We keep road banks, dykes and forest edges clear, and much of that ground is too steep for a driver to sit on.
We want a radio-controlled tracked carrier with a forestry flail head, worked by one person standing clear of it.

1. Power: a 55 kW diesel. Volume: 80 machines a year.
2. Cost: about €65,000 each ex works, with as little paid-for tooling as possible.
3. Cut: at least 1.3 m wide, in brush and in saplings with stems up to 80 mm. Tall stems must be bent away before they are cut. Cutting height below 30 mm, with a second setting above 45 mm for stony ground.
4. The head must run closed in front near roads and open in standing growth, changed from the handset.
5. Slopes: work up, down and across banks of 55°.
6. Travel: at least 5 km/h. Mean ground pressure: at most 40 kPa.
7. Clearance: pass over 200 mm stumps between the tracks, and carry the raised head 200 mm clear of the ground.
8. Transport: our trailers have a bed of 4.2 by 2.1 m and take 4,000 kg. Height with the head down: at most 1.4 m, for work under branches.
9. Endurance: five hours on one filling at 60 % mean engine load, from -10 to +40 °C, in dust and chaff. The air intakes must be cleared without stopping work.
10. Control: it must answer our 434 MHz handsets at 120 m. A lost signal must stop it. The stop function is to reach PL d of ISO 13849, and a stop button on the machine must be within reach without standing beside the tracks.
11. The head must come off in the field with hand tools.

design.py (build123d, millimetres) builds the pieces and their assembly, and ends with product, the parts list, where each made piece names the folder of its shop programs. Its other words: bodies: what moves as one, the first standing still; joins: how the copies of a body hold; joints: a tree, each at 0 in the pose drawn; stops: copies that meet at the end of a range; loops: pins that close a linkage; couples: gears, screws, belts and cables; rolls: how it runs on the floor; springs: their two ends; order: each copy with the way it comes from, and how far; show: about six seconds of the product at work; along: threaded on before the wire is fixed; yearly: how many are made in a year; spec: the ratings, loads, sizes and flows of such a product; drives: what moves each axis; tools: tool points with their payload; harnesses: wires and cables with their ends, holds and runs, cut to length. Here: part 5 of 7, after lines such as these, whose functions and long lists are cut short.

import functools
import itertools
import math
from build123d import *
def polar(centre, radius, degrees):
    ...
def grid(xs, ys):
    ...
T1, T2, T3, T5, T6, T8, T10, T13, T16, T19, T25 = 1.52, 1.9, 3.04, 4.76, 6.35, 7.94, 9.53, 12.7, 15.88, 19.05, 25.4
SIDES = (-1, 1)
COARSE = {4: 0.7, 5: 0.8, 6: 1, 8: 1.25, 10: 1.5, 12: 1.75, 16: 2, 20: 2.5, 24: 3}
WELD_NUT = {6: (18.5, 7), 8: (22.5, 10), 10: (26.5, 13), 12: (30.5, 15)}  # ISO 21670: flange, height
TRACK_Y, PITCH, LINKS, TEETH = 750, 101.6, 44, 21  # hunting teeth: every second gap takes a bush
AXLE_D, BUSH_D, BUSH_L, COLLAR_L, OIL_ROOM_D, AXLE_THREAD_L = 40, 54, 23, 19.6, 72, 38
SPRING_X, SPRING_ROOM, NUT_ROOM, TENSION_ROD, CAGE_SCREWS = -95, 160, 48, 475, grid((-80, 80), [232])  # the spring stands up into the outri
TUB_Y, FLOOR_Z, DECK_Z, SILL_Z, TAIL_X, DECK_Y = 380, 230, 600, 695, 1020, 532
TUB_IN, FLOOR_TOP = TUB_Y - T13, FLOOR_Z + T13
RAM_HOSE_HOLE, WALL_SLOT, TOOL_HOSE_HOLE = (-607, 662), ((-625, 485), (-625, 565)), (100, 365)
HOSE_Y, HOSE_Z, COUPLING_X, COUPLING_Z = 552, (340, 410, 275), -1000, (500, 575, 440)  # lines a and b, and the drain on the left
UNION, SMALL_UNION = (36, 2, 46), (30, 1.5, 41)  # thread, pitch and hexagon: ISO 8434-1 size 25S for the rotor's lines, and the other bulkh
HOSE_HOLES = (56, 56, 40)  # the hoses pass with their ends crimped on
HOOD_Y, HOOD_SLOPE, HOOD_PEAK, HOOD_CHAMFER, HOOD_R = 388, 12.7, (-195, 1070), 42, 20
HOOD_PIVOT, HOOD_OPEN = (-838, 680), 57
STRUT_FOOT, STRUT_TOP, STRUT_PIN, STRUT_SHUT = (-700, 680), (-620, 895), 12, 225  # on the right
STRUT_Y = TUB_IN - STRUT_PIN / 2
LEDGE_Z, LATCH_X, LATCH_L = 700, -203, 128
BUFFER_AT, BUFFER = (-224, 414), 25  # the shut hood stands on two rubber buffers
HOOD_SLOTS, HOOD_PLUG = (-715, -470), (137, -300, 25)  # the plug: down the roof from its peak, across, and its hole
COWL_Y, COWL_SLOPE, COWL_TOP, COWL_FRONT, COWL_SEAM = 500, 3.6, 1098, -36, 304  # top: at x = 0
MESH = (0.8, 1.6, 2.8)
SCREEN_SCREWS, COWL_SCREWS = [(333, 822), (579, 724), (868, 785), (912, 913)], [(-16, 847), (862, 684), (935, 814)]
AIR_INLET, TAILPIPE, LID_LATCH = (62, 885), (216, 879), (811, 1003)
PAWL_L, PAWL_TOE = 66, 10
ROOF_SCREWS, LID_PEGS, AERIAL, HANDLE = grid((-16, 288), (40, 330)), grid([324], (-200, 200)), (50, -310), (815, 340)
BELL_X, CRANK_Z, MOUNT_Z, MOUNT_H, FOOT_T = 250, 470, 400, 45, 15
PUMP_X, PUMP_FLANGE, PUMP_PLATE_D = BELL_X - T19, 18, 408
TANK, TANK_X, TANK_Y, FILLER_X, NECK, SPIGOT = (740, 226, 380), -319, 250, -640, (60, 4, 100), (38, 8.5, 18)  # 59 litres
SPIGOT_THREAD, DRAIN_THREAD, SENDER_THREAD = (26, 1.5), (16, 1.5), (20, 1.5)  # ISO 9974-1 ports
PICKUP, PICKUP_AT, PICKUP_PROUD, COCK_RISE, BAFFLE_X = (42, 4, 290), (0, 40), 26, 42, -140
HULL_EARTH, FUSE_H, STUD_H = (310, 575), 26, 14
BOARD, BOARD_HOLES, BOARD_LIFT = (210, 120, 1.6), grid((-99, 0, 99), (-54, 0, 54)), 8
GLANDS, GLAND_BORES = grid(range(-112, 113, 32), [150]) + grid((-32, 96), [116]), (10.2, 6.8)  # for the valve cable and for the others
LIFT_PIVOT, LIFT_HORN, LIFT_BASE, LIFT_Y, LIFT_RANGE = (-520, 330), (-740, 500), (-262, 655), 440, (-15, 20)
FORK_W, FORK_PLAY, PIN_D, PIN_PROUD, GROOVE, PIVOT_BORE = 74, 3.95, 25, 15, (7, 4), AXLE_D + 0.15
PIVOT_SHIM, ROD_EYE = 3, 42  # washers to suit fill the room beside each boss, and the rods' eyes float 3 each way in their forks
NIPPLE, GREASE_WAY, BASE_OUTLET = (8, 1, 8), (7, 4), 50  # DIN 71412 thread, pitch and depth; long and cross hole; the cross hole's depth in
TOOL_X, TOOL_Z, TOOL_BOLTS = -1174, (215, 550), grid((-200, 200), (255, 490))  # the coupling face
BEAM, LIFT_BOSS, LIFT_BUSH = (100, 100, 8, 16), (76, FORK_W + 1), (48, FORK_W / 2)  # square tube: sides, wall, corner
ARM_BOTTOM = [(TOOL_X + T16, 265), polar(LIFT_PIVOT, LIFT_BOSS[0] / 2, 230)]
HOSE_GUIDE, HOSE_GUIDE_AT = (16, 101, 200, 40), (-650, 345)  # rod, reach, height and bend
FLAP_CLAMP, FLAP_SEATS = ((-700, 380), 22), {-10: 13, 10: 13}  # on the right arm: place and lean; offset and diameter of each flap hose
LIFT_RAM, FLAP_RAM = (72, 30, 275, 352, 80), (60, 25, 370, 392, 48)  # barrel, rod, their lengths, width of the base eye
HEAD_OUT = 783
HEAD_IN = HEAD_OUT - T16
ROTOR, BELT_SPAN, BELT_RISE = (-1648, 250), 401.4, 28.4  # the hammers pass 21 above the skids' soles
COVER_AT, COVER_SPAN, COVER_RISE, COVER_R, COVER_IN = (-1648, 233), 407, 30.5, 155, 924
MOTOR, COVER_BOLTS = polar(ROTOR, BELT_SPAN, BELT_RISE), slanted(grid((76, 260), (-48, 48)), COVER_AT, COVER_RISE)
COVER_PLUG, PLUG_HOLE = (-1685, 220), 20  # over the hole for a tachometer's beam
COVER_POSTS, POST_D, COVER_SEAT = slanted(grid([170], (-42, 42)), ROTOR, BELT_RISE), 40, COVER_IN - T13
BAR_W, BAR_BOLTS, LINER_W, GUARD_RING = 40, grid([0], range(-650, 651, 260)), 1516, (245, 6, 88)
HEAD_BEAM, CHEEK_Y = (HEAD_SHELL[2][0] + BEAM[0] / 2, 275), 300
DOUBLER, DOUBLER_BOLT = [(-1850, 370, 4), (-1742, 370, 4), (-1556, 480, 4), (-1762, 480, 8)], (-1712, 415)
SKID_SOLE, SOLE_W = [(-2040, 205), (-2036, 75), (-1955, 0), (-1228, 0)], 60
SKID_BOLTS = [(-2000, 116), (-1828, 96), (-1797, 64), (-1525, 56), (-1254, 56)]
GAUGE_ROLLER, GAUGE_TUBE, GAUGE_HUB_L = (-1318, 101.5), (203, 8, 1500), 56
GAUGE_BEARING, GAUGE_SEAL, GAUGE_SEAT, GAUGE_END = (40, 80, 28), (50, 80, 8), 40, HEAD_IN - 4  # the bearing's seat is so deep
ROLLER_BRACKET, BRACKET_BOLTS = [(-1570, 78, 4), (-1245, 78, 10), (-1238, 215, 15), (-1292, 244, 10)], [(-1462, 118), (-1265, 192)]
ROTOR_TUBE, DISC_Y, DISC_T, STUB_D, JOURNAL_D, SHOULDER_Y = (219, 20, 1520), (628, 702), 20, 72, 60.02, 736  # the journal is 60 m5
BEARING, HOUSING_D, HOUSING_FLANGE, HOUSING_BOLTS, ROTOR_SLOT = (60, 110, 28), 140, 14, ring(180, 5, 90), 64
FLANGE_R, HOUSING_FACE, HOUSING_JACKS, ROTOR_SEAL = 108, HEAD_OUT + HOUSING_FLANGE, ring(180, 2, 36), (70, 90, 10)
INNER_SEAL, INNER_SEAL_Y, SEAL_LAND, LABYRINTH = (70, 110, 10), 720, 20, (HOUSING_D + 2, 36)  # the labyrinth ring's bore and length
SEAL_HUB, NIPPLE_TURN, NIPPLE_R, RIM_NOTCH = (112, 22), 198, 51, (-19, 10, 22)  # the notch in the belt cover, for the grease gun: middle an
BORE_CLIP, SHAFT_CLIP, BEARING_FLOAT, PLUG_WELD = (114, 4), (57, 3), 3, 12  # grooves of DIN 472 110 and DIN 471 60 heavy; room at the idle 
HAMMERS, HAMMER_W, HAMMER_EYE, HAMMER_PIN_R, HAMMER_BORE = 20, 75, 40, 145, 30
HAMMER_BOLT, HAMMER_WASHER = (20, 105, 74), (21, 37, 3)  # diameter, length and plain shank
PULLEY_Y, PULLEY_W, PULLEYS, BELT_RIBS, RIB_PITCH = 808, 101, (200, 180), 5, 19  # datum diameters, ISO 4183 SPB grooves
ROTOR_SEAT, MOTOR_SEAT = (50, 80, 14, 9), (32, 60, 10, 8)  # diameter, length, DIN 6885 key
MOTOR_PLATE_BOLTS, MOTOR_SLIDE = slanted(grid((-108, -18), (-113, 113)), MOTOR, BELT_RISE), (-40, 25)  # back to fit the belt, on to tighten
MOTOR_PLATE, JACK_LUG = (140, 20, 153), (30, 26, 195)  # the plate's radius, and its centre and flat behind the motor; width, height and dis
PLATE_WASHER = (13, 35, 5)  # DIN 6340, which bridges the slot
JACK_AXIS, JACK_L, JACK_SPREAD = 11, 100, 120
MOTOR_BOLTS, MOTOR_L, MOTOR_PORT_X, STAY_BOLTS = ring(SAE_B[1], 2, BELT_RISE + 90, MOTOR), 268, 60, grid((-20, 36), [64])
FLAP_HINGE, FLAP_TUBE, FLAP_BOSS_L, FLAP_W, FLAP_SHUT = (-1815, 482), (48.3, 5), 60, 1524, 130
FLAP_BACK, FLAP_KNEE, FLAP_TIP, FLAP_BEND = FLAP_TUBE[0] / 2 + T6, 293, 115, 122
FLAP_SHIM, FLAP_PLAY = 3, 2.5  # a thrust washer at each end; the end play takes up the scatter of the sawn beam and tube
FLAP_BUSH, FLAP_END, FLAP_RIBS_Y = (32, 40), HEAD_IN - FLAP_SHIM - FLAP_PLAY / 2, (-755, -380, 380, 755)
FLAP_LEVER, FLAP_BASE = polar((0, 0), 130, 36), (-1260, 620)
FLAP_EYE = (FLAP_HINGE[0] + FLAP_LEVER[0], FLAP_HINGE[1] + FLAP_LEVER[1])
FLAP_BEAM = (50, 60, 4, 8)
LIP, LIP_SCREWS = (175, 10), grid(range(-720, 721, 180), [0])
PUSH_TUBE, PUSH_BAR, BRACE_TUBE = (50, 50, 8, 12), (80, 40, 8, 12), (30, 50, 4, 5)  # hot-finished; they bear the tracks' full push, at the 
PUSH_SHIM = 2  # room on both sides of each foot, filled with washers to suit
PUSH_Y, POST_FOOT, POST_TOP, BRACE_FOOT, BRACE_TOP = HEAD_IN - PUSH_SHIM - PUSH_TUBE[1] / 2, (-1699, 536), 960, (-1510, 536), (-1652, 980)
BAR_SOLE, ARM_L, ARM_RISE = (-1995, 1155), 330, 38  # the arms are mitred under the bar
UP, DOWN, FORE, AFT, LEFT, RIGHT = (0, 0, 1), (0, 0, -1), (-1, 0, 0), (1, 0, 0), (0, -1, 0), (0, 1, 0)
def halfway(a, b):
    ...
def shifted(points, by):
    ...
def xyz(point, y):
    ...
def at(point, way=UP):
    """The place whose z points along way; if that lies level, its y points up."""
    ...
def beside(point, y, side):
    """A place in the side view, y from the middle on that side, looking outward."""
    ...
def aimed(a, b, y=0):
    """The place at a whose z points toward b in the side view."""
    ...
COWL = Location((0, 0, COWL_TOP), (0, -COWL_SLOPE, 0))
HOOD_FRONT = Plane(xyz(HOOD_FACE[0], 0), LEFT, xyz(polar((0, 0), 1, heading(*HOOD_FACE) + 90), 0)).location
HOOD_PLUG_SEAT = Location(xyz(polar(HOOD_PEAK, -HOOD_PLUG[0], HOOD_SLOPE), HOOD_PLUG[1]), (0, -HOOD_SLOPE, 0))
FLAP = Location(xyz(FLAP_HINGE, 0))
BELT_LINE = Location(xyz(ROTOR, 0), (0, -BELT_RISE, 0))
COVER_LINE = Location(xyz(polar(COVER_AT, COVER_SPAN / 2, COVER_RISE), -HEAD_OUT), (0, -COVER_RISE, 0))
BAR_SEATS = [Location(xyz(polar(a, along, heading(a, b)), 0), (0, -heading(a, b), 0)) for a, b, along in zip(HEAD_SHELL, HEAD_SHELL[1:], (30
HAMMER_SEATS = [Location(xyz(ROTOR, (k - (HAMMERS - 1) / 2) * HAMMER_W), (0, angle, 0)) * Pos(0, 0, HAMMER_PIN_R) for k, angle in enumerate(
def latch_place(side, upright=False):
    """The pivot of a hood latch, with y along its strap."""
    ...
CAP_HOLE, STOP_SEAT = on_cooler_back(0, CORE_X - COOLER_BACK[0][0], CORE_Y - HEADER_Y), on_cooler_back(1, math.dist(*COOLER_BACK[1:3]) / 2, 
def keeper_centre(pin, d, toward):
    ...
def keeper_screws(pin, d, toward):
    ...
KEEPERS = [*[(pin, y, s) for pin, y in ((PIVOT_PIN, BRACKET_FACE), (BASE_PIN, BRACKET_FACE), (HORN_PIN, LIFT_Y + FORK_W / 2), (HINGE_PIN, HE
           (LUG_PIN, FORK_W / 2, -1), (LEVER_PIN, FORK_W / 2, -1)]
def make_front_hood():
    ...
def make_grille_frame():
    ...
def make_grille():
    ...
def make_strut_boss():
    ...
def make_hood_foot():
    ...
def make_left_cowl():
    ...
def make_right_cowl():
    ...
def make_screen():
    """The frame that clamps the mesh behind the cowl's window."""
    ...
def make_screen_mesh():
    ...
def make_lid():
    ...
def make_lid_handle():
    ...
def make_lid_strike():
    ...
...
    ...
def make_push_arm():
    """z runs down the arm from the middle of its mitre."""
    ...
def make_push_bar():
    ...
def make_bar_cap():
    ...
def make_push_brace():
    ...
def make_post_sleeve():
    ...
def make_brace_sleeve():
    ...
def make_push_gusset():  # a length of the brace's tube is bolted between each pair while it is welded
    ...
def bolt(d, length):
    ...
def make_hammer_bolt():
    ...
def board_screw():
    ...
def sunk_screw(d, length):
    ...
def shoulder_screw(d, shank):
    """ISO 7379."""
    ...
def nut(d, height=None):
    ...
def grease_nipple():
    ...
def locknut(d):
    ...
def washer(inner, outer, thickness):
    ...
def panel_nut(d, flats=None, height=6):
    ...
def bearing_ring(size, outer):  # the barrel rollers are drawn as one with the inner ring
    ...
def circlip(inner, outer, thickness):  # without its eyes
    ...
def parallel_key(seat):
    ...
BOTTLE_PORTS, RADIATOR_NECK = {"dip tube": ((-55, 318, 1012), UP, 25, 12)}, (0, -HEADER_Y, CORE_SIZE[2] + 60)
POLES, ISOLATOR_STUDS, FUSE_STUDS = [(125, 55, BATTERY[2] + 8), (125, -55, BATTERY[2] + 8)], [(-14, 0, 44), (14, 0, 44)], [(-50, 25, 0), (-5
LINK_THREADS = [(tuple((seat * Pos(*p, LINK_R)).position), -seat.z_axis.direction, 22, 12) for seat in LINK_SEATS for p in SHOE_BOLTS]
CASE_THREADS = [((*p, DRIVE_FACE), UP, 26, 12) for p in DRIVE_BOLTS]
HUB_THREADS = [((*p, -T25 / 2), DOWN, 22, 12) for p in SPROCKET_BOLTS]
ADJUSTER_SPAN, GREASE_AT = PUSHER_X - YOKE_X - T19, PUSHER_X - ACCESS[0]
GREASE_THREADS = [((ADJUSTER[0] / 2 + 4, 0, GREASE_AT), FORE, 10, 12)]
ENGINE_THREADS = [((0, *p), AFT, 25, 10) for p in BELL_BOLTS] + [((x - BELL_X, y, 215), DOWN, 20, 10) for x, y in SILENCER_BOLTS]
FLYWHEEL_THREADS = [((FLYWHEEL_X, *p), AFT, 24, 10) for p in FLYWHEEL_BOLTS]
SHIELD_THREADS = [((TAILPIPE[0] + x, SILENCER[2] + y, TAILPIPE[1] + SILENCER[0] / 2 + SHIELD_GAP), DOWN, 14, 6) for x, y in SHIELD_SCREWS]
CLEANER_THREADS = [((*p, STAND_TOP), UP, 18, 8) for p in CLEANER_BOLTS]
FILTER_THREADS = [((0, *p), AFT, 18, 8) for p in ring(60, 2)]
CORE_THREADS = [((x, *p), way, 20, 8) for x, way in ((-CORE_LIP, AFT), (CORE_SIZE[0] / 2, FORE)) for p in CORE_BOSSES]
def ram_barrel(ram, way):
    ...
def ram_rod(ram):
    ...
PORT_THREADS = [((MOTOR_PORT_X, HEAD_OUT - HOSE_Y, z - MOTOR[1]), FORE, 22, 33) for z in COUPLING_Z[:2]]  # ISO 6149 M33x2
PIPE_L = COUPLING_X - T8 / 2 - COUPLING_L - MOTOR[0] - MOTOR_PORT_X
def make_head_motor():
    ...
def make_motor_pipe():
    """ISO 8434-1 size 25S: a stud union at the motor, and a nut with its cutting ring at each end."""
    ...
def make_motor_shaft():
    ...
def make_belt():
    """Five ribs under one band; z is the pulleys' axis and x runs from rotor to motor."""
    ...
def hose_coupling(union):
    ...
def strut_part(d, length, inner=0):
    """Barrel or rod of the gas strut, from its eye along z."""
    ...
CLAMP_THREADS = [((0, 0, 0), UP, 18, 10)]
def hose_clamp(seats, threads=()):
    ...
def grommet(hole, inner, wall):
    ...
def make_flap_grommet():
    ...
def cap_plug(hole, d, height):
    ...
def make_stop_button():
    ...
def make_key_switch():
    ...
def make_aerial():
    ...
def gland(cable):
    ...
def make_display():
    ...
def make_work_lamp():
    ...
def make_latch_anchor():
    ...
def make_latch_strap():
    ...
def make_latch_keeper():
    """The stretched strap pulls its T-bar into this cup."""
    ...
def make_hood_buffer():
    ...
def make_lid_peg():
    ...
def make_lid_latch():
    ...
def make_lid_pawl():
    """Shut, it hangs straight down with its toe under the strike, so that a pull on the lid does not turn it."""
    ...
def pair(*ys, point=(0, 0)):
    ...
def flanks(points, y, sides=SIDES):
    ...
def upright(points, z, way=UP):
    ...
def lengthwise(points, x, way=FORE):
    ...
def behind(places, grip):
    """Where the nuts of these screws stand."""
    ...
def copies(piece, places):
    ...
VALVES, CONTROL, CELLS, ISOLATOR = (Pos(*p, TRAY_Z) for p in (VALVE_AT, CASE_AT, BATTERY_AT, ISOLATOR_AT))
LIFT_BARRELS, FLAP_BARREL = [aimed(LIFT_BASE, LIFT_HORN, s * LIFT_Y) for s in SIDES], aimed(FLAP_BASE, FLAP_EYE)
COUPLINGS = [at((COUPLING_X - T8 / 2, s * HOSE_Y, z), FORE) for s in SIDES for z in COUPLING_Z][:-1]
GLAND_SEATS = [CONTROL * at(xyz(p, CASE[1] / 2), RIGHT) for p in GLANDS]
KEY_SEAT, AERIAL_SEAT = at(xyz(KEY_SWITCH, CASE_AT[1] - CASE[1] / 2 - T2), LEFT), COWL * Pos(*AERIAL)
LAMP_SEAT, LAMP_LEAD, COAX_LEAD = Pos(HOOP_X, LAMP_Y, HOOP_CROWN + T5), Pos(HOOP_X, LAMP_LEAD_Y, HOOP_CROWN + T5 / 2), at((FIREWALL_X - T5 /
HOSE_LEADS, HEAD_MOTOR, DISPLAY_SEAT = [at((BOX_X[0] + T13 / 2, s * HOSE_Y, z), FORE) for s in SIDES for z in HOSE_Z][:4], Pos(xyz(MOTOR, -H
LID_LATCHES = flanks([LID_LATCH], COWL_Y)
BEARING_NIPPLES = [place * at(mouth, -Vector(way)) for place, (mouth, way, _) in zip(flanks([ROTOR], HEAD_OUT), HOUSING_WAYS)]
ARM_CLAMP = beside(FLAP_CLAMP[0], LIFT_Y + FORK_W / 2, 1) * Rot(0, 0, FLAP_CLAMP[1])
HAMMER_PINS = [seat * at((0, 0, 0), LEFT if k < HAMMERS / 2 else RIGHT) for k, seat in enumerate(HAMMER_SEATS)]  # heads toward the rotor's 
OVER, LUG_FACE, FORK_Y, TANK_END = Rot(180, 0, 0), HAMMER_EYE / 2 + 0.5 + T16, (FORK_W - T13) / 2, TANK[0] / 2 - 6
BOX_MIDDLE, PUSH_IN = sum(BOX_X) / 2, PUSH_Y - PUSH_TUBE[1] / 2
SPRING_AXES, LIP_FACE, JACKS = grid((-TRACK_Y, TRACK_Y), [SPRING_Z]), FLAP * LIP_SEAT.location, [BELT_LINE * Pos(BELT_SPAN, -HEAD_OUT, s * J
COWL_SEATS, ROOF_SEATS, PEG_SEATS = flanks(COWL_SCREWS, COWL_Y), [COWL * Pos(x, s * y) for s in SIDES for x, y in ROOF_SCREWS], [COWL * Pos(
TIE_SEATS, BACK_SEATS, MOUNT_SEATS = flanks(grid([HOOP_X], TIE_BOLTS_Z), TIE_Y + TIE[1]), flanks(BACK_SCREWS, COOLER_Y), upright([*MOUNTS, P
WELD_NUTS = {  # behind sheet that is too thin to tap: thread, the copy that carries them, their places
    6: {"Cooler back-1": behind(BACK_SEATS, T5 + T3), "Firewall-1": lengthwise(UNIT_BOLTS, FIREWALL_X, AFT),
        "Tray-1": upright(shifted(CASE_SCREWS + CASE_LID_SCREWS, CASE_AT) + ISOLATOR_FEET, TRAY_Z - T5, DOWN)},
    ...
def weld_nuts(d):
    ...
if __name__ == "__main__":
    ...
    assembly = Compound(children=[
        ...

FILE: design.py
        *copies(board_screw(), [CONTROL * place for place in upright(BOARD_HOLES, BOARD_LIFT + BOARD[2])]),  # Board screw
        GLAND_SEATS[0] * gland(GLAND_BORES[0]),  # Large gland-1
        *copies(gland(GLAND_BORES[1]), GLAND_SEATS[1:]),  # Gland
        *copies(panel_nut(20), behind(GLAND_SEATS, T2)),  # Gland nut
        DISPLAY_SEAT * make_display(),  # Display-1
        KEY_SEAT * make_key_switch(),  # Key switch-1
        STOP_SEAT * make_stop_button(),  # Stop button-1
        *copies(panel_nut(22), behind([KEY_SEAT], 2 * T2) + behind([STOP_SEAT], T3)),  # Switch nut
        LAMP_SEAT * make_work_lamp(),  # Work lamp-1
        LAMP_LEAD * grommet(18, GLAND_BORES[1], T5),  # Lamp grommet-1
        COAX_LEAD * grommet(18, 5, T5),  # Coax grommet-1
        AERIAL_SEAT * make_aerial(),  # Aerial-1
        AERIAL_SEAT * Pos(0, 0, -T2) * OVER * panel_nut(16),  # Aerial nut-1
        make_cooler_back(),  # Cooler back-1
        *copies(bolt(6, 16), BACK_SEATS),  # Back screw
        make_left_cowl(),  # Left cowl-1
        make_right_cowl(),  # Right cowl-1
        *copies(make_screen_mesh(), pair(COWL_Y - T2 - MESH[0] / 2)),  # Screen mesh
        *copies(make_screen(), pair(COWL_Y - T2 - MESH[0] - T1 / 2)),  # Screen
        *copies(bolt(6, 16), flanks(SCREEN_SCREWS, COWL_Y)),  # Screen screw
        *copies(locknut(6), [place * OVER for place in flanks(SCREEN_SCREWS, COWL_Y - T2 - MESH[0] - T1)]),  # Screen nut
        *copies(bolt(8, 16), COWL_SEATS),  # Cowl screw
        *copies(bolt(8, 16), ROOF_SEATS),  # Roof screw
        make_lid(),  # Lid-1
        *copies(make_lid_peg(), PEG_SEATS),  # Lid peg
        *copies(make_lid_handle(), [COWL * Pos(HANDLE[0], s * HANDLE[1]) for s in SIDES]),  # Lid handle
        *copies(make_lid_latch(), LID_LATCHES),  # Lid latch
        *copies(make_lid_pawl(), LID_LATCHES),  # Lid pawl
        *copies(make_lid_strike(), [Location((LID_LATCH[0], s * (COWL_Y - T2), LID_LATCH[1] - PAWL_L + (PAWL_TOE + T8) / 2 + 0.4), (90 - 90 * s, 0, 0)) for s in SIDES]),  # Lid strike
        make_front_hood(),  # Front hood-1
        HOOD_PLUG_SEAT * cap_plug(HOOD_PLUG[2], 36, 10),  # Hood plug-1
        HOOD_FRONT * make_grille_frame(),  # Grille frame-1
        HOOD_FRONT * Pos(0, 0, -T2) * make_grille(),  # Grille-1
        *copies(shoulder_screw(12, 10), flanks([HOOD_PIVOT], TUB_Y + 10)),  # Hood pivot
        beside(STRUT_TOP, (HOOD_Y - T2 + TUB_IN) / 2, 1) * make_strut_boss(),  # Strut boss-1
        aimed(STRUT_TOP, STRUT_FOOT, STRUT_Y) * strut_part(18, STRUT_SHUT - 35, 8.1),  # Strut barrel-1
        aimed(STRUT_FOOT, STRUT_TOP, STRUT_Y) * strut_part(8, STRUT_SHUT - 25),  # Strut rod-1
        *copies(shoulder_screw(8, STRUT_PIN), [at(xyz(p, TUB_IN - STRUT_PIN), LEFT) for p in (STRUT_FOOT, STRUT_TOP)]),  # Strut pin
        *copies(make_latch_anchor(), [latch_place(s, True) for s in SIDES]),  # Latch anchor
        *copies(make_latch_strap(), [latch_place(s) for s in SIDES]),  # Latch strap
        *copies(make_latch_keeper(), [latch_place(s) for s in SIDES]),  # Latch keeper
        *copies(make_hood_foot(), [Location((0, 0, LEDGE_Z + T6 + BUFFER + T5 / 2), (90 - 90 * s, 0, 0)) for s in SIDES]),  # Hood foot
        *copies(make_hood_buffer(), pair(BUFFER_AT[1], point=(BUFFER_AT[0], LEDGE_Z + T6))),  # Hood buffer
        *copies(make_lift_arm(), pair(LIFT_Y - FORK_Y, LIFT_Y + FORK_Y)),  # Lift arm
        *copies(make_arm_top(), pair(LIFT_Y)),  # Arm top
        *copies(make_arm_bottom(), [aimed(*ARM_BOTTOM, s * LIFT_Y) for s in SIDES]),  # Arm bottom
        *copies(make_lift_boss(), flanks([LIFT_PIVOT], LIFT_Y - LIFT_BOSS[1] / 2)),  # Lift boss
        *copies(grease_nipple(), upright(grid(LIFT_PIVOT[:1], (-LIFT_Y, LIFT_Y)), LIFT_PIVOT[1] - LIFT_BOSS[0] / 2, DOWN)),  # Grease nipple
        *copies(make_lift_bush(), [beside(LIFT_PIVOT, y, s) for s in SIDES for y in (LIFT_Y - LIFT_BUSH[1] - 0.5, LIFT_Y + 0.5)]),  # Lift bush
        *copies(washer(AXLE_D + 0.2, 70, PIVOT_SHIM), [beside(LIFT_PIVOT, LIFT_Y + y, s) for s in SIDES for y in (-LIFT_BOSS[1] / 2 - PIVOT_SHIM, LIFT_BOSS[1] / 2)]),  # Pivot washer
        beside((TOOL_X + T16 + BEAM[0] / 2, 350), 0, 1) * make_lift_beam(),  # Lift beam-1
        Pos(TOOL_X, 0, 0) * make_tool_plate(),  # Tool plate-1
        Pos(COUPLING_X, 0, 0) * make_coupling_plate(),  # Coupling plate-1
        Pos(xyz(HOSE_GUIDE_AT, -LIFT_Y - FORK_W / 2)) * make_hose_guide(),  # Hose guide-1
        ARM_CLAMP * hose_clamp(FLAP_SEATS),  # Flap clamp-1
        *copies(hose_coupling(UNION), COUPLINGS[:2]),  # Motor coupling
        *copies(hose_coupling(SMALL_UNION), COUPLINGS[2:]),  # Hose coupling
        *copies(panel_nut(UNION[0], UNION[2], 9), behind(COUPLINGS[:2], T5)),  # Bulkhead nut
        *copies(panel_nut(SMALL_UNION[0]), behind(COUPLINGS[2:3], T5) + behind(COUPLINGS[3:], T8)),  # Coupling nut
        *copies(grommet(HOSE_HOLES[0], 30, T13), HOSE_LEADS[:2]),  # Tool grommet
        HOSE_LEADS[2] * grommet(HOSE_HOLES[2], 18, T13),  # Drain grommet-1
        HOSE_LEADS[3] * make_flap_grommet(),  # Flap grommet-1
        *copies(grommet(46, 38, T13), flanks([RAM_HOSE_HOLE], TUB_Y - T13 / 2)),  # Ram grommet
        *copies(ram_barrel(LIFT_RAM, 1), LIFT_BARRELS),  # Lift barrel
        *copies(ram_rod(LIFT_RAM), [aimed(LIFT_HORN, LIFT_BASE, s * LIFT_Y) for s in SIDES]),  # Lift rod
        *copies(make_pivot_pin(), [beside(pin[0], y, s) for pin, y, s in KEEPERS[:2]]),  # Pivot pin
        *copies(make_base_pin(), [beside(pin[0], y, s) for pin, y, s in KEEPERS[2:4]]),  # Base pin
        *copies(make_fork_pin(), [beside(pin[0], y, s) for pin, y, s in KEEPERS[4:]]),  # Fork pin
        *copies(grease_nipple(), [beside(pin[0], y + PIN_PROUD, s) for pin, y, s in KEEPERS[2:]]),  # Pin nipple
        *copies(make_keeper(), [aimed(keeper_centre(*pin), pin[0], s * (y + T6 / 2)) for pin, y, s in KEEPERS]),  # Keeper
        *copies(bolt(8, 16), [beside(p, y + T6, s) for pin, y, s in KEEPERS for p in keeper_screws(*pin)]),  # Keeper screw
        *copies(bolt(20, 35), lengthwise(TOOL_BOLTS, TOOL_X + T16, AFT)),  # Tool bolt
        Pos(0, T16 / 2 - HEAD_OUT, 0) * make_left_head_side(),  # Left head side-1
        Pos(0, HEAD_OUT - T16 / 2, 0) * make_right_head_side(),  # Right head side-1
        make_head_shell(),  # Head shell-1
        beside(HEAD_BEAM, 0, 1) * make_head_beam(),  # Head beam-1
        make_wear_liner(),  # Wear liner-1
        *copies(make_counter_bar(), [seat * Pos(0, 0, -T10 - T6) for seat in BAR_SEATS]),  # Counter bar
        *copies(bolt(12, 35), [seat * Pos(*p) for seat in BAR_SEATS for p in BAR_BOLTS]),  # Bar bolt
        Pos(TOOL_X, 0, 0) * make_head_plate(),  # Head plate-1
        *copies(make_head_hook(), pair(CHEEK_Y)),  # Head hook
        *copies(make_ram_lug(), pair(FORK_Y)),  # Ram lug
        *copies(make_doubler(), pair(HEAD_OUT + T10 / 2)),  # Doubler
        *copies(bolt(16, 25), flanks([DOUBLER_BOLT], HEAD_OUT + T10)),  # Doubler bolt
        *copies(make_skid_web(), pair(HEAD_OUT + T10 / 2)),  # Skid web
        *copies(make_skid_sole(), pair(HEAD_OUT + SOLE_W / 2)),  # Skid sole
        *copies(make_slot_filler(), pair(HEAD_OUT - T13 / 2, point=ROTOR)),  # Slot filler
        *copies(bolt(12, 25), flanks(SKID_BOLTS, HEAD_OUT + T10)),  # Skid bolt
        *copies(make_roller_bracket(), pair(HEAD_OUT + T13 / 2)),  # Roller bracket
        *copies(make_roller_stub(), flanks([GAUGE_ROLLER], HEAD_OUT)),  # Roller stub
        *copies(bolt(16, 30), flanks(BRACKET_BOLTS, HEAD_OUT + T13)),  # Bracket bolt
        beside(GAUGE_ROLLER, 0, 1) * make_gauge_tube(),  # Gauge tube-1
        *copies(make_gauge_hub(), flanks([GAUGE_ROLLER], GAUGE_END)),  # Gauge hub
        *copies(bearing_ring(GAUGE_BEARING, False), flanks([GAUGE_ROLLER], GAUGE_END - GAUGE_SEAT)),  # Gauge inner ring

        *copies(bearing_ring(GAUGE_BEARING, True), flanks([GAUGE_ROLLER], GAUGE_END - GAUGE_SEAT)),  # Gauge outer ring
        *copies(washer(*GAUGE_SEAL), flanks([GAUGE_ROLLER], GAUGE_END - GAUGE_SEAL[2] - 1)),  # Gauge seal
        beside(ROTOR, 0, 1) * make_rotor_tube(),  # Rotor tube-1
        *copies(make_rotor_disc(), [beside(ROTOR, y - DISC_T / 2, s) for s in SIDES for y in DISC_Y]),  # Rotor disc
        *copies(make_labyrinth_ring(), flanks([ROTOR], ROTOR_TUBE[2] / 2 - LABYRINTH[1])),  # Labyrinth ring
        beside(ROTOR, SHOULDER_Y, -1) * make_drive_stub(),  # Drive stub-1
        beside(ROTOR, SHOULDER_Y, 1) * make_idle_stub(),  # Idle stub-1
        *copies(make_hammer_lug(), [seat * Pos(0, s * (LUG_FACE - T16 / 2), 0) for seat in HAMMER_SEATS for s in SIDES]),  # Hammer lug
        *copies(make_hammer(), HAMMER_SEATS),  # Hammer
        *copies(make_hammer_sleeve(), [place * Pos(0, 0, T16 - LUG_FACE) for place in HAMMER_PINS]),  # Hammer sleeve
        *copies(make_hammer_bolt(), [place * Pos(0, 0, LUG_FACE) for place in HAMMER_PINS]),  # Hammer bolt
        *copies(washer(*HAMMER_WASHER), behind(HAMMER_PINS, LUG_FACE)),  # Hammer washer
        *copies(locknut(20), behind(HAMMER_PINS, LUG_FACE + HAMMER_WASHER[2])),  # Hammer nut
        *copies(bearing_ring(BEARING, False), flanks([ROTOR], SHOULDER_Y)),  # Bearing inner ring
        *copies(bearing_ring(BEARING, True), flanks([ROTOR], SHOULDER_Y)),  # Bearing outer ring
        beside(ROTOR, SHOULDER_Y - BORE_CLIP[1], -1) * circlip(98, *BORE_CLIP),  # Bore circlip-1
        beside(ROTOR, SHOULDER_Y + BEARING[2], 1) * circlip(SHAFT_CLIP[0], 69, SHAFT_CLIP[1]),  # Shaft circlip-1
        beside(ROTOR, SHOULDER_Y + BEARING[2], -1) * make_pulley_spacer(),  # Pulley spacer-1
        beside(ROTOR, HEAD_OUT, -1) * make_bearing_housing(),  # Bearing housing-1
        beside(ROTOR, HEAD_OUT, 1) * make_idle_housing(),  # Idle housing-1
        *copies(bolt(12, 30), flanks(shifted(HOUSING_BOLTS, ROTOR), HOUSING_FACE)),  # Housing screw
        beside(ROTOR, HEAD_OUT + SEAL_HUB[1] - 11, -1) * washer(*ROTOR_SEAL),  # Rotor seal-1
        *copies(washer(INNER_SEAL[0], INNER_SEAL[1] + 0.2, INNER_SEAL[2]), flanks([ROTOR], INNER_SEAL_Y)),  # Inner seal
        *copies(grease_nipple(), BEARING_NIPPLES),  # Bearing nipple
        beside(ROTOR, HOUSING_FACE - 11, 1) * washer(0, *ROTOR_SEAL[1:]),  # End cap-1
        beside(ROTOR, HEAD_OUT + GUARD_RING[2] / 2, 1) * make_guard_ring(),  # Guard ring-1
        Pos(0, -HEAD_OUT - T13 / 2, 0) * make_motor_plate(),  # Motor plate-1
        *copies(washer(*PLATE_WASHER), flanks(MOTOR_PLATE_BOLTS, HEAD_OUT + T13, [-1])),  # Plate washer
        *copies(bolt(12, 30), flanks(MOTOR_PLATE_BOLTS, HEAD_OUT + T13 + PLATE_WASHER[2], [-1])),  # Plate bolt
        *copies(make_jack_lug(), [jack * Pos(-JACK_LUG[2], 0, 0) for jack in JACKS]),  # Jack lug
        *copies(bolt(12, JACK_L), [jack * at((-MOTOR_PLATE[2] - JACK_L, -JACK_AXIS, 0), FORE) for jack in JACKS]),  # Jack screw
        *copies(nut(12), [jack * at((-JACK_LUG[2] - T16, -JACK_AXIS, 0), FORE) for jack in JACKS]),  # Jack nut
        HEAD_MOTOR * make_head_motor(),  # Head motor-1
        beside(MOTOR, HEAD_OUT, -1) * make_motor_shaft(),  # Motor shaft-1
        *copies(bolt(12, 30), [place * OVER for place in flanks(MOTOR_BOLTS, HEAD_OUT - PUMP_FLANGE, [-1])]),  # Motor bolt
        *copies(make_motor_pipe(), [HEAD_MOTOR * at(mouth, AFT) for mouth, *_ in PORT_THREADS]),  # Motor pipe
        make_coupling_stay(),  # Coupling stay-1
        *copies(bolt(12, 25), [HEAD_MOTOR * at(xyz(p, MOTOR_L + T5), RIGHT) for p in STAY_BOLTS]),  # Stay bolt
        beside(ROTOR, PULLEY_Y, -1) * make_rotor_pulley(),  # Rotor pulley-1
        beside(MOTOR, PULLEY_Y, -1) * make_motor_pulley(),  # Motor pulley-1
        beside(ROTOR, PULLEY_Y, -1) * parallel_key(ROTOR_SEAT),  # Rotor key-1
        beside(MOTOR, PULLEY_Y, -1) * parallel_key(MOTOR_SEAT),  # Motor key-1
        *copies(make_pulley_washer(), [beside(p, PULLEY_Y + seat[1], -1) for p, seat in ((ROTOR, ROTOR_SEAT), (MOTOR, MOTOR_SEAT))]),  # Pulley washer
        *copies(bolt(12, 30), [beside(p, PULLEY_Y + seat[1] + T6, -1) for p, seat in ((ROTOR, ROTOR_SEAT), (MOTOR, MOTOR_SEAT))]),  # Pulley bolt
        BELT_LINE * at((0, -PULLEY_Y, 0), LEFT) * make_belt(),  # Belt-1
        *copies(make_cover_post(), flanks(COVER_POSTS, HEAD_OUT, [-1])),  # Cover post
        Pos(0, -COVER_SEAT, 0) * make_cover_bridge(),  # Cover bridge-1
        *copies(sunk_screw(12, 35), flanks(COVER_POSTS, COVER_IN, [-1])),  # Post screw
        Pos(0, -COVER_IN, 0) * make_belt_cover(),  # Belt cover-1
        *copies(make_cover_rim(), [COVER_LINE * Rot(0, turn, 0) for turn in (0, 180)]),  # Cover rim
        beside(COVER_PLUG, COVER_IN + T5, -1) * cap_plug(PLUG_HOLE, 26, 3),  # Cover plug-1
        *copies(bolt(10, 16), flanks(COVER_BOLTS, COVER_IN + T5, [-1])),  # Cover bolt
        FLAP * make_flap_skin(),  # Flap skin-1
        beside(FLAP_HINGE, 0, 1) * make_flap_tube(),  # Flap tube-1
        FLAP * beside((FLAP_BACK - T6 - FLAP_BEAM[0] / 2, (FLAP_TUBE[0] + FLAP_BEAM[1]) / 2), 0, 1) * make_flap_beam(),  # Flap beam-1
        *copies(make_flap_boss(), flanks([FLAP_HINGE], FLAP_END - FLAP_BOSS_L)),  # Flap boss
        *copies(make_flap_bush(), flanks([FLAP_HINGE], FLAP_END - FLAP_BUSH[1])),  # Flap bush
        *copies(washer(PIN_D + 0.2, 44, FLAP_SHIM), flanks([FLAP_HINGE], HEAD_IN - FLAP_SHIM)),  # Flap washer
        *copies(make_flap_rib(), [FLAP * Pos(0, y, 0) for y in FLAP_RIBS_Y]),  # Flap rib
        *copies(make_flap_lever(), pair(FORK_Y, point=FLAP_HINGE)),  # Flap lever
        LIP_FACE * make_flap_lip(),  # Flap lip-1
        LIP_FACE * Pos(0, 0, LIP[1]) * make_lip_strip(),  # Lip strip-1
        *copies(bolt(8, 35), [LIP_FACE * place for place in upright(LIP_SCREWS, LIP[1] + T5)]),  # Lip screw
        *copies(locknut(8), [LIP_FACE * place for place in upright(LIP_SCREWS, -T6, DOWN)]),  # Lip nut
        FLAP_BARREL * ram_barrel(FLAP_RAM, -1),  # Flap barrel-1
        aimed(FLAP_EYE, FLAP_BASE) * ram_rod(FLAP_RAM),  # Flap rod-1
        *copies(make_push_rail(), pair(PUSH_IN - PUSH_SHIM - T10 / 2)),  # Push rail
        *copies(make_push_post(), pair(PUSH_Y, point=(POST_FOOT[0], POST_TOP - POST_L / 2))),  # Push post
        *copies(make_push_gusset(), pair(PUSH_IN - T10 / 2, HEAD_IN - PUSH_SHIM + T10 / 2)),  # Push gusset
        *copies(make_push_arm(), [aimed(BAR_SOLE, polar(BAR_SOLE, ARM_L, -ARM_RISE), s * PUSH_Y) for s in SIDES]),  # Push arm
        Pos(0, 0, PUSH_BAR[1] / 2) * beside(BAR_SOLE, 0, -1) * make_push_bar(),  # Push bar-1
        *copies(make_bar_cap(), flanks(shifted([BAR_SOLE], (0, PUSH_BAR[1] / 2)), HEAD_OUT)),  # Bar cap
        *copies(make_push_brace(), [aimed(halfway(BRACE_FOOT, BRACE_TOP), BRACE_TOP, s * PUSH_Y) for s in SIDES]),  # Push brace
        *copies(make_post_sleeve(), flanks([POST_FOOT], PUSH_Y)),  # Post sleeve
        *copies(make_brace_sleeve(), flanks([BRACE_FOOT, BRACE_TOP], PUSH_Y)),  # Brace sleeve
        *copies(washer(17, 30, PUSH_SHIM), flanks([POST_FOOT, BRACE_FOOT], PUSH_IN - PUSH_SHIM) + flanks([POST_FOOT, BRACE_FOOT], HEAD_IN - PUSH_SHIM)),  # Push washer
        *copies(bolt(16, 110), [beside(p, y, s) for s in SIDES for p, y in ((POST_FOOT, HEAD_OUT), (BRACE_FOOT, HEAD_OUT), (BRACE_TOP, HEAD_IN - PUSH_SHIM + T10))]),  # Push bolt
        *copies(locknut(16), [beside(p, PUSH_IN - T10 - shim, s) * OVER for s in SIDES for p, shim in ((POST_FOOT, PUSH_SHIM), (BRACE_FOOT, PUSH_SHIM), (BRACE_TOP, 0))]),  # Push nut
        *weld_nuts(6),  # Weld nut M6
        *weld_nuts(8),  # Weld nut M8
        *weld_nuts(10),  # Weld nut M10
        *weld_nuts(12),  # Weld nut M12
    ])


# ---------------------------------------------------------------- bill of materials

S355, DC01, C45, CRMO = "structural steel S355", "steel DC01", "steel C45", "alloy steel 42CrMo4"
SLATE, ORANGE, GRAPHITE, GREY, BLACK, ZINC, DARK = "#2f3941 paint", "#f5820f paint", "#2c2c32 paint", "#5b626a paint", "#18181a paint", "zinc steel", "blackened steel"
MADE = [  # material, finish, copies of each piece
    (S355, SLATE, {"Tub floor": 1, "Tub wall": 2, "Bulkhead": 1, "Nose cheek": 2, "Outrigger web": 4, "Outrigger cover": 2, "Outrigger floor": 2, "Deck": 2, "Hose guard": 2, "Engine bracket": 4,
                   "Pump stool": 1, "Tray lug": 4, "Tray post": 2, "Lift bracket": 4, "Latch ledge": 2, "Hoop": 1, "Rear hoop": 1, "Hoop tie": 2, "Hoop cap": 1, "Skirt": 2, "Front arch": 1,
                   "Middle arch": 1, "Rear arch": 1, "Cooler floor": 1, "Frame side": 4, "Frame top": 2, "Front bracket": 4, "Rear bracket": 4, "Drive plate": 2, "Spring seat": 2,
                   "Yoke guide": 8, "Frame rib": 2, "Rock guard": 4, "Idler guard": 4, "Yoke arm": 4, "Yoke pad": 4, "Yoke back": 2, "Spring guide": 2, "Spring pusher": 2, "Cage plate": 2, "Pump plate": 1, "Fan shroud": 1,
                   "Fan bridge": 1, "Firewall": 1, "Tray": 1, "Battery frame": 2, "Lift arm": 4, "Arm top": 2, "Arm bottom": 2, "Lift boss": 2, "Lift beam": 1, "Tool plate": 1, "Coupling plate": 1, "Hose guide": 1,
                   "Hatch flange": 2, "Hatch cover": 2, "Drain pad": 2, "Cleaner stand": 1, "Pack lug": 4, "Shroud ear": 4, "Lead arm": 1}),
    (S355, GREY, {"Cooler side": 2}),
    (DC01, GREY, {"Cooler back": 1, "Chaff door": 1}),
    (DC01, SLATE, {"Access cover": 2, "Tank floor": 2, "Tank shell": 2, "Tank side": 2, "Tank front": 2, "Tank rear": 2, "Tank baffle": 2, "Control case": 1,
                   "Control panel": 1, "Case end": 2, "Control lid": 1, "Battery strap": 1, "Guard end": 2, "Cooler baffle": 1, "Dash plate": 1}),
    ("mild steel S235", SLATE, {"Tank spigot": 4, "Pickup pipe": 2, "Return pipe": 1, "Filler neck": 2, "Shroud spacer": 8}),
    ("mild steel S235", ORANGE, {"Strut boss": 1}),
    (S355, ORANGE, {"Lid strike": 2, "Hood foot": 2}),
    (DC01, ORANGE, {"Left cowl": 1, "Right cowl": 1, "Lid": 1, "Lid handle": 2, "Front hood": 1, "Grille frame": 1}),
    (DC01, "#2e2a26 paint", {"Screen": 2, "Grille": 1}),
    ("aluminium 5052-H32", "aluminium", {"Rating plate": 1}),
    (C45, DARK, {"Roller": 16, "Idler": 2, "Seal collar": 36, "Rotor pulley": 1, "Motor pulley": 1, "Pulley spacer": 1}),
    (CRMO, DARK, {"Sprocket": 2, "Hammer": HAMMERS, "Hammer sleeve": HAMMERS, "Roller axle": 12, "Top axle": 4, "Idler axle": 2}),
    (CRMO, ZINC, {"Pivot pin": 2, "Base pin": 2, "Fork pin": 6}),
    ("phosphor bronze", "bronze", {"Bush": 36, "Lift bush": 4, "Flap bush": 2}),
    ("spring steel", BLACK, {"Recoil spring": 2}),
    (CRMO, "#40362e paint", {"Shoe": 2 * LINKS}),
    (S355, ZINC, {"Keeper": 10, "Pulley washer": 2}),
    (S355, GRAPHITE, {"Left head side": 1, "Right head side": 1, "Head shell": 1, "Head beam": 1, "Head plate": 1, "Head hook": 2, "Ram lug": 2, "Doubler": 2,
                      "Skid web": 2, "Slot filler": 2, "Roller bracket": 2, "Roller stub": 2, "Gauge tube": 1, "Gauge hub": 2, "Rotor tube": 1, "Rotor disc": 4, "Labyrinth ring": 2,
                      "Drive stub": 1, "Idle stub": 1, "Hammer lug": 2 * HAMMERS, "Bearing housing": 1, "Idle housing": 1, "Guard ring": 1, "Motor plate": 1, "Jack lug": 2, "Cover post": 2, "Belt cover": 1,
                      "Cover rim": 2, "Flap skin": 1, "Flap tube": 1, "Flap beam": 1, "Flap boss": 2, "Flap rib": 4, "Flap lever": 2, "Lip strip": 1, "Push rail": 2, "Push post": 2,
                      "Push gusset": 4, "Push arm": 2, "Push bar": 1, "Bar cap": 2, "Push brace": 2, "Post sleeve": 2, "Brace sleeve": 4, "Cover bridge": 1, "Coupling stay": 1}),
    ("wear steel 450 HB", GRAPHITE, {"Wear liner": 1, "Counter bar": 2, "Skid sole": 2}),
    ("foam", "black rubber", {"Case gasket": 1, "Floor seal": 1, "Baffle seal": 1}),
    ("rubber NR", "black rubber", {"Flap lip": 1}),
    ("rubber NBR", "black rubber", {"Hatch gasket": 2}),
    ("stainless steel 304", "stainless steel", {"Heat shield": 1}),
    ("FR4", "green plastic", {"Controller board": 1}),
]
STANDARD = {  # class 10.9 from M12 up; every screw without a locknut goes in with thread lock
    "Guard bolt": (12, "ISO4017 M12x20"), "Access screw": (4, "ISO4017 M8x16"), "Axle bolt": (32, "ISO4017 M16x45"), "Idler bolt": (4, "ISO4017 M16x45"),
    "Tension rod": (2, f"ROD M20x{TENSION_ROD}"), "Tension nut": (2, "ISO7040 M20"), "Sprocket screw": (32, "ISO4762 M12x40"), "Drive screw": (16, "ISO4762 M12x40"),
    "Tank bolt": (8, "ISO4017 M10x16"), "Mount bolt": (5, "ISO4017 M12x30"), "Flywheel screw": (8, "ISO4762 M10x25"), "Bell bolt": (12, "ISO4017 M10x35"),
    "Pump bolt": (2, "ISO4017 M12x35"), "Silencer bolt": (2, "ISO4017 M10x25"), "Pack bolt": (4, "ISO4017 M12x45"), "Baffle screw": (8, "ISO4017 M8x16"), "Shroud screw": (8, "ISO4017 M8x80"),
    "Bridge screw": (6, "ISO4017 M8x20"), "Fan screw": (4, "ISO4762 M8x25"), "Tie screw": (6, "ISO4762 M8x55"), "Filter screw": (2, "ISO4017 M8x16"),
    "Unit screw": (6, "ISO4762 M6x20"), "Tray screw": (4, "ISO4017 M8x16"), "Valve screw": (6, "ISO4762 M8x25"), "Strap screw": (2, "ISO4017 M8x16"),
    "Case screw": (4, "ISO4762 M6x16"), "Standoff": (9, "STANDOFF M3x8"), "Board screw": (9, "ISO7045 M3x6"), "Back screw": (6, "ISO4017 M6x16"),
    "Screen screw": (8, "ISO4017 M6x16"), "Screen nut": (8, "ISO7040 M6"), "Cowl screw": (6, "ISO4017 M8x16"), "Roof screw": (8, "ISO4017 M8x16"),
    "Keeper screw": (20, "ISO4017 M8x16"), "Tool bolt": (4, "ISO4017 M20x35"), "Doubler bolt": (2, "ISO4017 M16x25"),
    "Skid bolt": (10, "ISO4017 M12x25"), "Bracket bolt": (4, "ISO4017 M16x30"), "Hammer nut": (HAMMERS, "ISO7040 M20"), "Housing screw": (10, "ISO4017 M12x30"), "Hammer washer": (HAMMERS, "ISO7089 M20"),
    "Plate bolt": (4, "ISO4017 M12x30"), "Motor bolt": (2, "ISO4017 M12x30"), "Pulley bolt": (2, "ISO4017 M12x30"), "Cover bolt": (4, "ISO4017 M10x16"),
    "Shoe bolt": (4 * LINKS, "ISO4017 M12x25"), "Lip screw": (9, "ISO4017 M8x35"), "Lip nut": (9, "ISO7040 M8"), "Push bolt": (6, "ISO4017 M16x110"), "Push nut": (6, "ISO7040 M16"),
    "Jack screw": (2, f"ISO4017 M12x{JACK_L}"), "Jack nut": (2, "ISO4032 M12"), "Adjuster screw": (4, "ISO4762 M10x30"), "Cage screw": (4, "ISO4762 M12x45"),
    "Bar bolt": (2 * len(BAR_BOLTS), "ISO4017 M12x35"), "Post screw": (2, "ISO10642 M12x35"), "Stay bolt": (2, "ISO4017 M12x25"), "Hatch screw": (16, "ISO4017 M6x20"),
    "Shield screw": (3, "ISO4017 M6x12"), "Side screw": (2, "ISO4017 M10x20"), "Hoop screw": (2, "ISO4017 M10x12"), "Stand screw": (6, "ISO4017 M8x20"),
}


def female(threads, pitch=None):
    return [{"male": False, "d": d, "pitch": pitch or COARSE[d], "from": mouth, "to": tuple(Vector(mouth) + Vector(way) * depth)} for mouth, way, depth, d in threads]


def male(d, pitch, z0, z1):
    return [{"male": True, "d": d, "pitch": pitch, "from": (0, 0, z0), "to": (0, 0, z1)}]


def fine_nut(count, d, grams):
    return count, f"panel nut M{d}x1.5", "steel", ZINC, grams, female([((0, 0, 0), UP, 6, d)], 1.5)


TRAVEL_DRIVE = "two-speed hydraulic travel motor 46/21 cc 300 bar with planetary gearbox 37:1, spring brake, main bearings and face seal"
DIESEL = "four-cylinder diesel engine 2.9 l 55 kW at 2500 rpm with starter, alternator and controller"
PUMP_STACK = "pump stack SAE B: variable piston pumps 45 + 28 + 28 cc 300 bar, the loops of the 28 cc pumps limited to 155 bar, with 12 V coils and flushing valves, charge pump 14 cc for a remote filter, and gear pump 11 cc"
PISTON_MOTOR, GEAR_MOTOR = "hydraulic piston motor 45 cc 300 bar with a 12 l/min flushing valve, SAE B flange, 32 mm keyed shaft for belt pull", "reversible hydraulic gear motor 11 cc with 520 mm fan"
LIFT_CYLINDER, FLAP_CYLINDER = "hydraulic cylinder 60/30 x 150 with hose-burst valve", "hydraulic cylinder 50/25 x 240 with hose-burst valve"
GAS_STRUT, FACE_SEAL, TRACK_ADJUSTER = "gas strut 8/18, 225 to 365 long, 200 N", "half of a metal face seal 45x58x14, with its O-ring", "track adjuster: grease cylinder 45 x 90, 400 bar"
ROTOR_BEARING, ROLLER_BEARING = "spherical roller bearing 22212 E 60x110x28", "sealed spherical roller bearing BS2-2208 40x80x28"
MANIFOLD = "valve manifold 200 bar with eight 12 V coils and load-holding valves; on their ram side the float valve with its accumulator, the lift pressure sensor and a 60 bar relief for the flap"
HOOD_LATCH, LID_LOCK = "rubber draw latch 116, stretched to 128 at 90 N, with weld-on anchor", "flush quarter-turn latch with detent, snap-in"
BOUGHT = {  # copies, what is ordered, material, finish, grams, threads
    "Lashing eye": (6, "weld-on lashing ring 2 t", S355, SLATE, 250),
    **{f"Weld nut M{d}": (sum(map(len, hosts.values())), f"flanged weld nut ISO 21670 M{d}", "mild steel S235", "steel", round(d ** 3 / 55), female([((0, 0, 0), UP, WELD_NUT[d][1], d)]))
       for d, hosts in WELD_NUTS.items()},
    "Wheel seal": (36, FACE_SEAL, "cast iron", "steel", 55),
    "Collar seal": (36, FACE_SEAL, "cast iron", "steel", 55),
    "Oil plug": (18, "sealing screw plug M8x8 with hexagon socket", "steel", ZINC, 2, male(8, 1.25, 0, -8)),
    "Adjuster barrel": (2, TRACK_ADJUSTER, "steel", BLACK, 4400, female(GREASE_THREADS)),
    "Adjuster rod": (2, TRACK_ADJUSTER, "hardened shaft steel", "chrome", 5400, male(20, 2.5, ADJUSTER_SPAN, ADJUSTER_SPAN + 19)),
    "Grease valve": (2, "track adjuster's fill and release valve M12", "steel", ZINC, 50, male(12, 1.75, 0, -9)),
    "Gauge seal": (2, "shaft seal 50x80x8 with dust lip", "rubber NBR", "black rubber", 35),
    "Gauge inner ring": (2, ROLLER_BEARING, "bearing steel 100Cr6", "steel", 240),
    "Gauge outer ring": (2, ROLLER_BEARING, "bearing steel 100Cr6", "steel", 340),
    "Bush circlip": (36, "circlip DIN 472 54x2", "spring steel", DARK, 8),
    "Bore circlip": (1, "circlip DIN 472 110x4", "spring steel", DARK, 65),
    "Shaft circlip": (1, "circlip DIN 471 60x3", "spring steel", DARK, 24),
    "Flap washer": (2, "thrust washer 25x44, 1 to 5 thick to suit", "steel", ZINC, 24),
    "Push washer": (8, "shim washer 17x30, 0.5 to 4 thick to suit", "steel", ZINC, 8),
    "Motor pipe": (2, "hydraulic pipe 25x4 with ISO 8434-1 stud union 25S M33x2, cutting rings and nuts M36x2", "steel", ZINC, 850,
                   male(33, 2, 0, -18) + female([((0, 0, PIPE_L + 14), DOWN, 14, UNION[0])], UNION[1])),
    "Rotor seal": (1, "shaft seal 70x90x10", "rubber NBR", "black rubber", 35),
    "Inner seal": (2, "shaft seal 70x110x10, fitted with its lip toward the dirt", "rubber NBR", "black rubber", 80),
    "Plate washer": (4, "hardened washer DIN 6340 13x35x5", "steel", DARK, 32),
    "End cap": (1, "sealing cap 90x10", "rubber NBR", "black rubber", 75),
    "Cover plug": (1, "push-in cap plug for a 20 mm hole", "PP", "black plastic", 2),
    "Axle washer": (32, "washer 17x40x3", "steel", ZINC, 24),
    "Travel motor": (2, TRAVEL_DRIVE, "cast iron", SLATE, 32000, female(CASE_THREADS)),
    "Travel hub": (2, TRAVEL_DRIVE, "cast iron", "#2a2d33 paint", 36000, female(HUB_THREADS)),
    "Track chain": (2, "steel track chain 101.6 x 44 links, for bolted shoes", CRMO, "#40362e paint", 62000, female(LINK_THREADS)),
    "Hose tail": (1, "screw-in non-return valve M26x1.5 with sealing ring and 19 mm hose tail", "steel", ZINC, 110, male(*SPIGOT_THREAD, 0, -16)),
    "Spill tail": (1, "screw-in non-return valve M26x1.5 with sealing ring and 8 mm hose tail", "steel", ZINC, 130, male(*SPIGOT_THREAD, 0, -16)),
    "Case tail": (1, "screw-in non-return valve M26x1.5, opening at 2 bar, with sealing ring and 19 mm hose tail", "steel", ZINC, 110, male(*SPIGOT_THREAD, 0, -16)),
    "Spigot plug": (1, "screw plug DIN 908 M26x1.5 with sealing ring", "steel", ZINC, 75, male(*SPIGOT_THREAD, 0, -16)),
    "Drain plug": (2, "magnetic drain plug M16x1.5 with sealing ring", "steel", ZINC, 20, male(*DRAIN_THREAD, 0, -9)),
    "Strainer": (1, "suction strainer 150 um, 70 l/min, M42x2, with bypass", "aluminium", "stainless steel", 300, female([((0, 0, -20), UP, 20, PICKUP[0])], 2)),
    "Oil sender": (1, "level switch and temperature sender M20x1.5, 360 long", "brass", "brass", 400, male(*SENDER_THREAD, 0, -12)),
    "Fuel sender": (1, "resistive fuel level sender M20x1.5, 360 long", "brass", "brass", 400, male(*SENDER_THREAD, 0, -12)),
    "Fuel clamp": (1, "split hose clamp 14 on a weld plate", S355, "black plastic", 90),
    "Twin clamp": (1, "row of split hose clamps 14 and 7 on a weld plate", S355, "black plastic", 150),
    "Return clamp": (1, "split hose clamp 18 with an M10 insert", "PP", "black plastic", 60, female(CLAMP_THREADS)),
    "Cable clamp": (1, "split cable clamp 7 with an M10 insert", "PP", "black plastic", 60, female(CLAMP_THREADS)),
    "Radiator cap": (1, "radiator pressure cap 1.1 bar, M40x2", "PA6-GF30", "black plastic", 60, female([((0, 0, -8.5), UP, 8.5, 40)], 2)),
    "Hood buffer": (2, "rubber buffer 25x25 with M6 stud", "rubber NR", "black rubber", 20, male(6, 1, 0, -10)),
    "Lid peg": (2, "tapered locating pin 13 with M8 stud and hexagon socket", "steel", ZINC, 12, male(8, 1.25, 0, -16)),
    "Screen mesh": (2, "woven wire mesh, 1.25 opening, 0.4 wire, 57 % open, black, cut to shape", "stainless steel 304", "#2e2a26 paint", 150),
    "Hood plug": (1, "push-in cap plug for a 25 mm hole", "PP", "red plastic", 5),
    "Oil cock": (1, "angle tank cock M42x2 with seal, for a 32 mm hose", "brass", "brass", 800, female([((20, 0, 0), FORE, 20, PICKUP[0])], 2)),
    "Fuel cock": (1, "angle tank cock M42x2 with seal, for an 8 mm hose", "brass", "brass", 700, female([((20, 0, 0), FORE, 20, PICKUP[0])], 2)),
    **{name: (count, "grease nipple DIN 71412 A M8x1", "steel", ZINC, 4, male(*NIPPLE[:2], 0, -5.5)) for name, count in (("Grease nipple", 2), ("Pin nipple", 8), ("Bearing nipple", 2))},
    "Pivot washer": (4, "thrust washer 40x70, 0.5 to 6.5 thick to suit", "steel", ZINC, 70),
    "Flap clamp": (1, "twin split hose clamp 13 on a weld plate", S355, "black plastic", 130),
    "Floor clamp": (2, "row of split hose clamps 22, 22, 10, 10 and 15 on a weld plate", S355, "black plastic", 380),
    "Deck clamp": (1, "row of split hose clamps 15, 15, 27, 18 and 27 on a weld plate", S355, "black plastic", 380),  # the halves of both are PP
    "Filler cap": (2, "filler cap M60x2 with seal and roll-over vent", "PA6", "black plastic", 70, female([((0, 0, -14), UP, 14, NECK[0])], 2)),
    "Engine mount": (5, "captive rubber-metal engine mount 70x45 M12 in a steel cup, 450 N/mm along and 600 N/mm across its axis, stops at 4 mm", "steel", "black rubber", 450, male(12, 1.75, 0, -37) + female([((0, 0, MOUNT_H), DOWN, 20, 12)])),
    "Pack mount": (4, "two-part centre-bonded rubber mount 44 for a 30 hole and M12, 800 N/mm, with steel tube and washers", "rubber NR", "black rubber", 95),
    "Wing screw": (2, "wing screw DIN 316 M8x20 with a nylon locking patch", "steel", ZINC, 24, male(8, 1.25, 0, -20)),
    "Engine": (1, DIESEL, "cast iron", "#62676b paint", 232000, female(ENGINE_THREADS)),
    "Flywheel": (1, DIESEL, "steel", "steel", 40000, female(FLYWHEEL_THREADS)),
    "Flywheel coupling": (1, "flexible flange coupling SAE 10, 15 tooth spline", "steel", BLACK, 4200),
    "Pump stack": (1, PUMP_STACK, "cast iron", BLACK, 88000),
    "Pump shaft": (1, PUMP_STACK, "steel", "steel", 4000),
    "Silencer": (1, "diesel oxidation catalyst and silencer, double-walled and lagged", "stainless steel 304", "stainless steel", 16000, female(SHIELD_THREADS)),
    "Tailpipe": (1, "slit tailpipe 76 with band clamp", "stainless steel 304", DARK, 600),
    "Oil cooler": (1, "oil cooler 410x660x100, 100 l/min, with two inlets", "aluminium", "aluminium", 21000, female(CORE_THREADS)),
    "Radiator": (1, "radiator 410x660x100 with filler neck", "aluminium", "aluminium", 19000, female(CORE_THREADS) + [female([(RADIATOR_NECK, DOWN, 9, 40)], 2)[0] | {"male": True}]),
    "Fan motor": (1, GEAR_MOTOR, "cast iron", BLACK, 3400),
    "Fan": (1, GEAR_MOTOR, "PA6-GF30", "black plastic", 1800),
    "Coolant bottle": (1, "vented coolant overflow bottle 1.2 l with dip tube", "PP", "white plastic", 300),
    "Air cleaner": (1, "two-stage air cleaner 6 inch", "PP", "black plastic", 2800, female(CLEANER_THREADS)),
    "Oil filter": (1, "spin-on hydraulic return filter 25 um, 100 l/min, with bypass", "steel", "white paint", 1700, female(FILTER_THREADS)),
    "Charge filter": (1, "charge pressure filter 10 um, 60 l/min, 40 bar, with clogging indicator", "aluminium", "aluminium", 1400),
    "Fuel separator": (1, "fuel filter with water separator", "steel", "white paint", 1300, female(FILTER_THREADS)),
    "Valve block": (1, MANIFOLD, "aluminium", "aluminium", 9500),
    "Receiver": (1, "radio receiver 434 MHz 150 m, 12 V 3 W, CAN and two force-guided stop contacts, PL d", "PA6-GF30", "#e0b020 plastic", 750),
    "Fuse box": (1, "fuse box 12 V with 15 A blade fuse and earth stud", "PA6-GF30", "black plastic", 250),
    "Battery": (1, "lead battery 12 V 85 Ah with M8 studs", "PP", "black plastic", 21000, [female([(POLES[0], UP, STUD_H, 8)])[0] | {"male": True}]),
    "Main fuse": (1, "battery-post fuse 300 A, slow, in an insulated holder M8", "PA6-GF30", "black plastic", 70, female([((0, 0, 0), UP, STUD_H + 1, 8)])),
    "Terminal boot": (2, "insulating boot for an M8 cable lug", "rubber EPDM", "red rubber", 10),
    "Small boot": (1, "insulating boot for an M6 cable lug", "rubber EPDM", "red rubber", 10),
    "Isolator cover": (1, "snap-on terminal cover of the battery isolator", "PP", "red plastic", 16),
    "Hull stud": (1, "earth stud M8 with welding flange, masked for coating", "mild steel S235", "copper", 22),
    "Lead clamp": (2, "twin split cable clamp 11 on a weld plate", S355, "black plastic", 150),
    "Isolator": (1, "battery isolator switch 12 V 300 A", "PA6-GF30", "black plastic", 250),
    "Display": (1, "CAN display 12 V 2 W, snap-in", "PC", "#c9c2a8 plastic", 90),
    "Key switch": (1, "key switch 22 mm 12 V 15 A", "zinc", "black plastic", 60, male(22, 1.5, 0, -20)),
    "Stop button": (1, "emergency stop button 22 mm with two positive-opening NC contacts", "PA6", "red plastic", 60, male(22, 1.5, 0, -20)),
    "Work lamp": (1, "LED work lamp 12 V 18 W with M10 stud", "aluminium", BLACK, 600, male(10, 1.5, 0, -16)),
    "Aerial": (1, "puck aerial 434 MHz", "ASA", "black plastic", 90, male(16, 1.5, 0, -16)),
    "Large gland": (1, "cable gland M20x1.5 for 7 to 13 mm", "PA6", "black plastic", 10, male(20, 1.5, 0, -10)),
    "Gland": (len(GLANDS) - 1, "cable gland M20x1.5 for 5 to 9 mm", "PA6", "black plastic", 10, male(20, 1.5, 0, -10)),
    "Lamp grommet": (1, "grommet 18 for a 7 mm cable", "rubber EPDM", "black rubber", 4),
    "Baffle grommet": (1, "grommet 18 for a 7 mm cable, 2 mm wall", "rubber EPDM", "black rubber", 3),
    "Coax grommet": (1, "split grommet 18 for a 5 mm cable", "rubber EPDM", "black rubber", 4),
    "Gland nut": fine_nut(len(GLANDS), 20, 12), "Switch nut": fine_nut(2, 22, 14), "Aerial nut": fine_nut(1, 16, 10), "Coupling nut": fine_nut(3, SMALL_UNION[0], 20),
    "Bulkhead nut": (2, "bulkhead lock nut ISO 8434-1 25S, M36x2", "steel", ZINC, 60, female([((0, 0, 0), UP, 9, UNION[0])], UNION[1])),
    "Lid latch": (2, LID_LOCK, "PA6", "black plastic", 25),
    "Lid pawl": (2, LID_LOCK, "steel", BLACK, 60),
    "Hood pivot": (2, "shoulder screw ISO 7379 12x10, M10", "steel", ZINC, 34, male(10, 1.5, -10, -26)),

    "Strut pin": (2, "shoulder screw ISO 7379 8x12, M6", "steel", ZINC, 12, male(6, 1, -STRUT_PIN, -STRUT_PIN - 11)),
    "Strut barrel": (1, GAS_STRUT, "steel", BLACK, 130),
    "Strut rod": (1, GAS_STRUT, "steel", "chrome", 80),
    "Latch anchor": (2, HOOD_LATCH, "stainless steel 304", BLACK, 50),
    "Latch strap": (2, HOOD_LATCH, "rubber EPDM", "black rubber", 30),
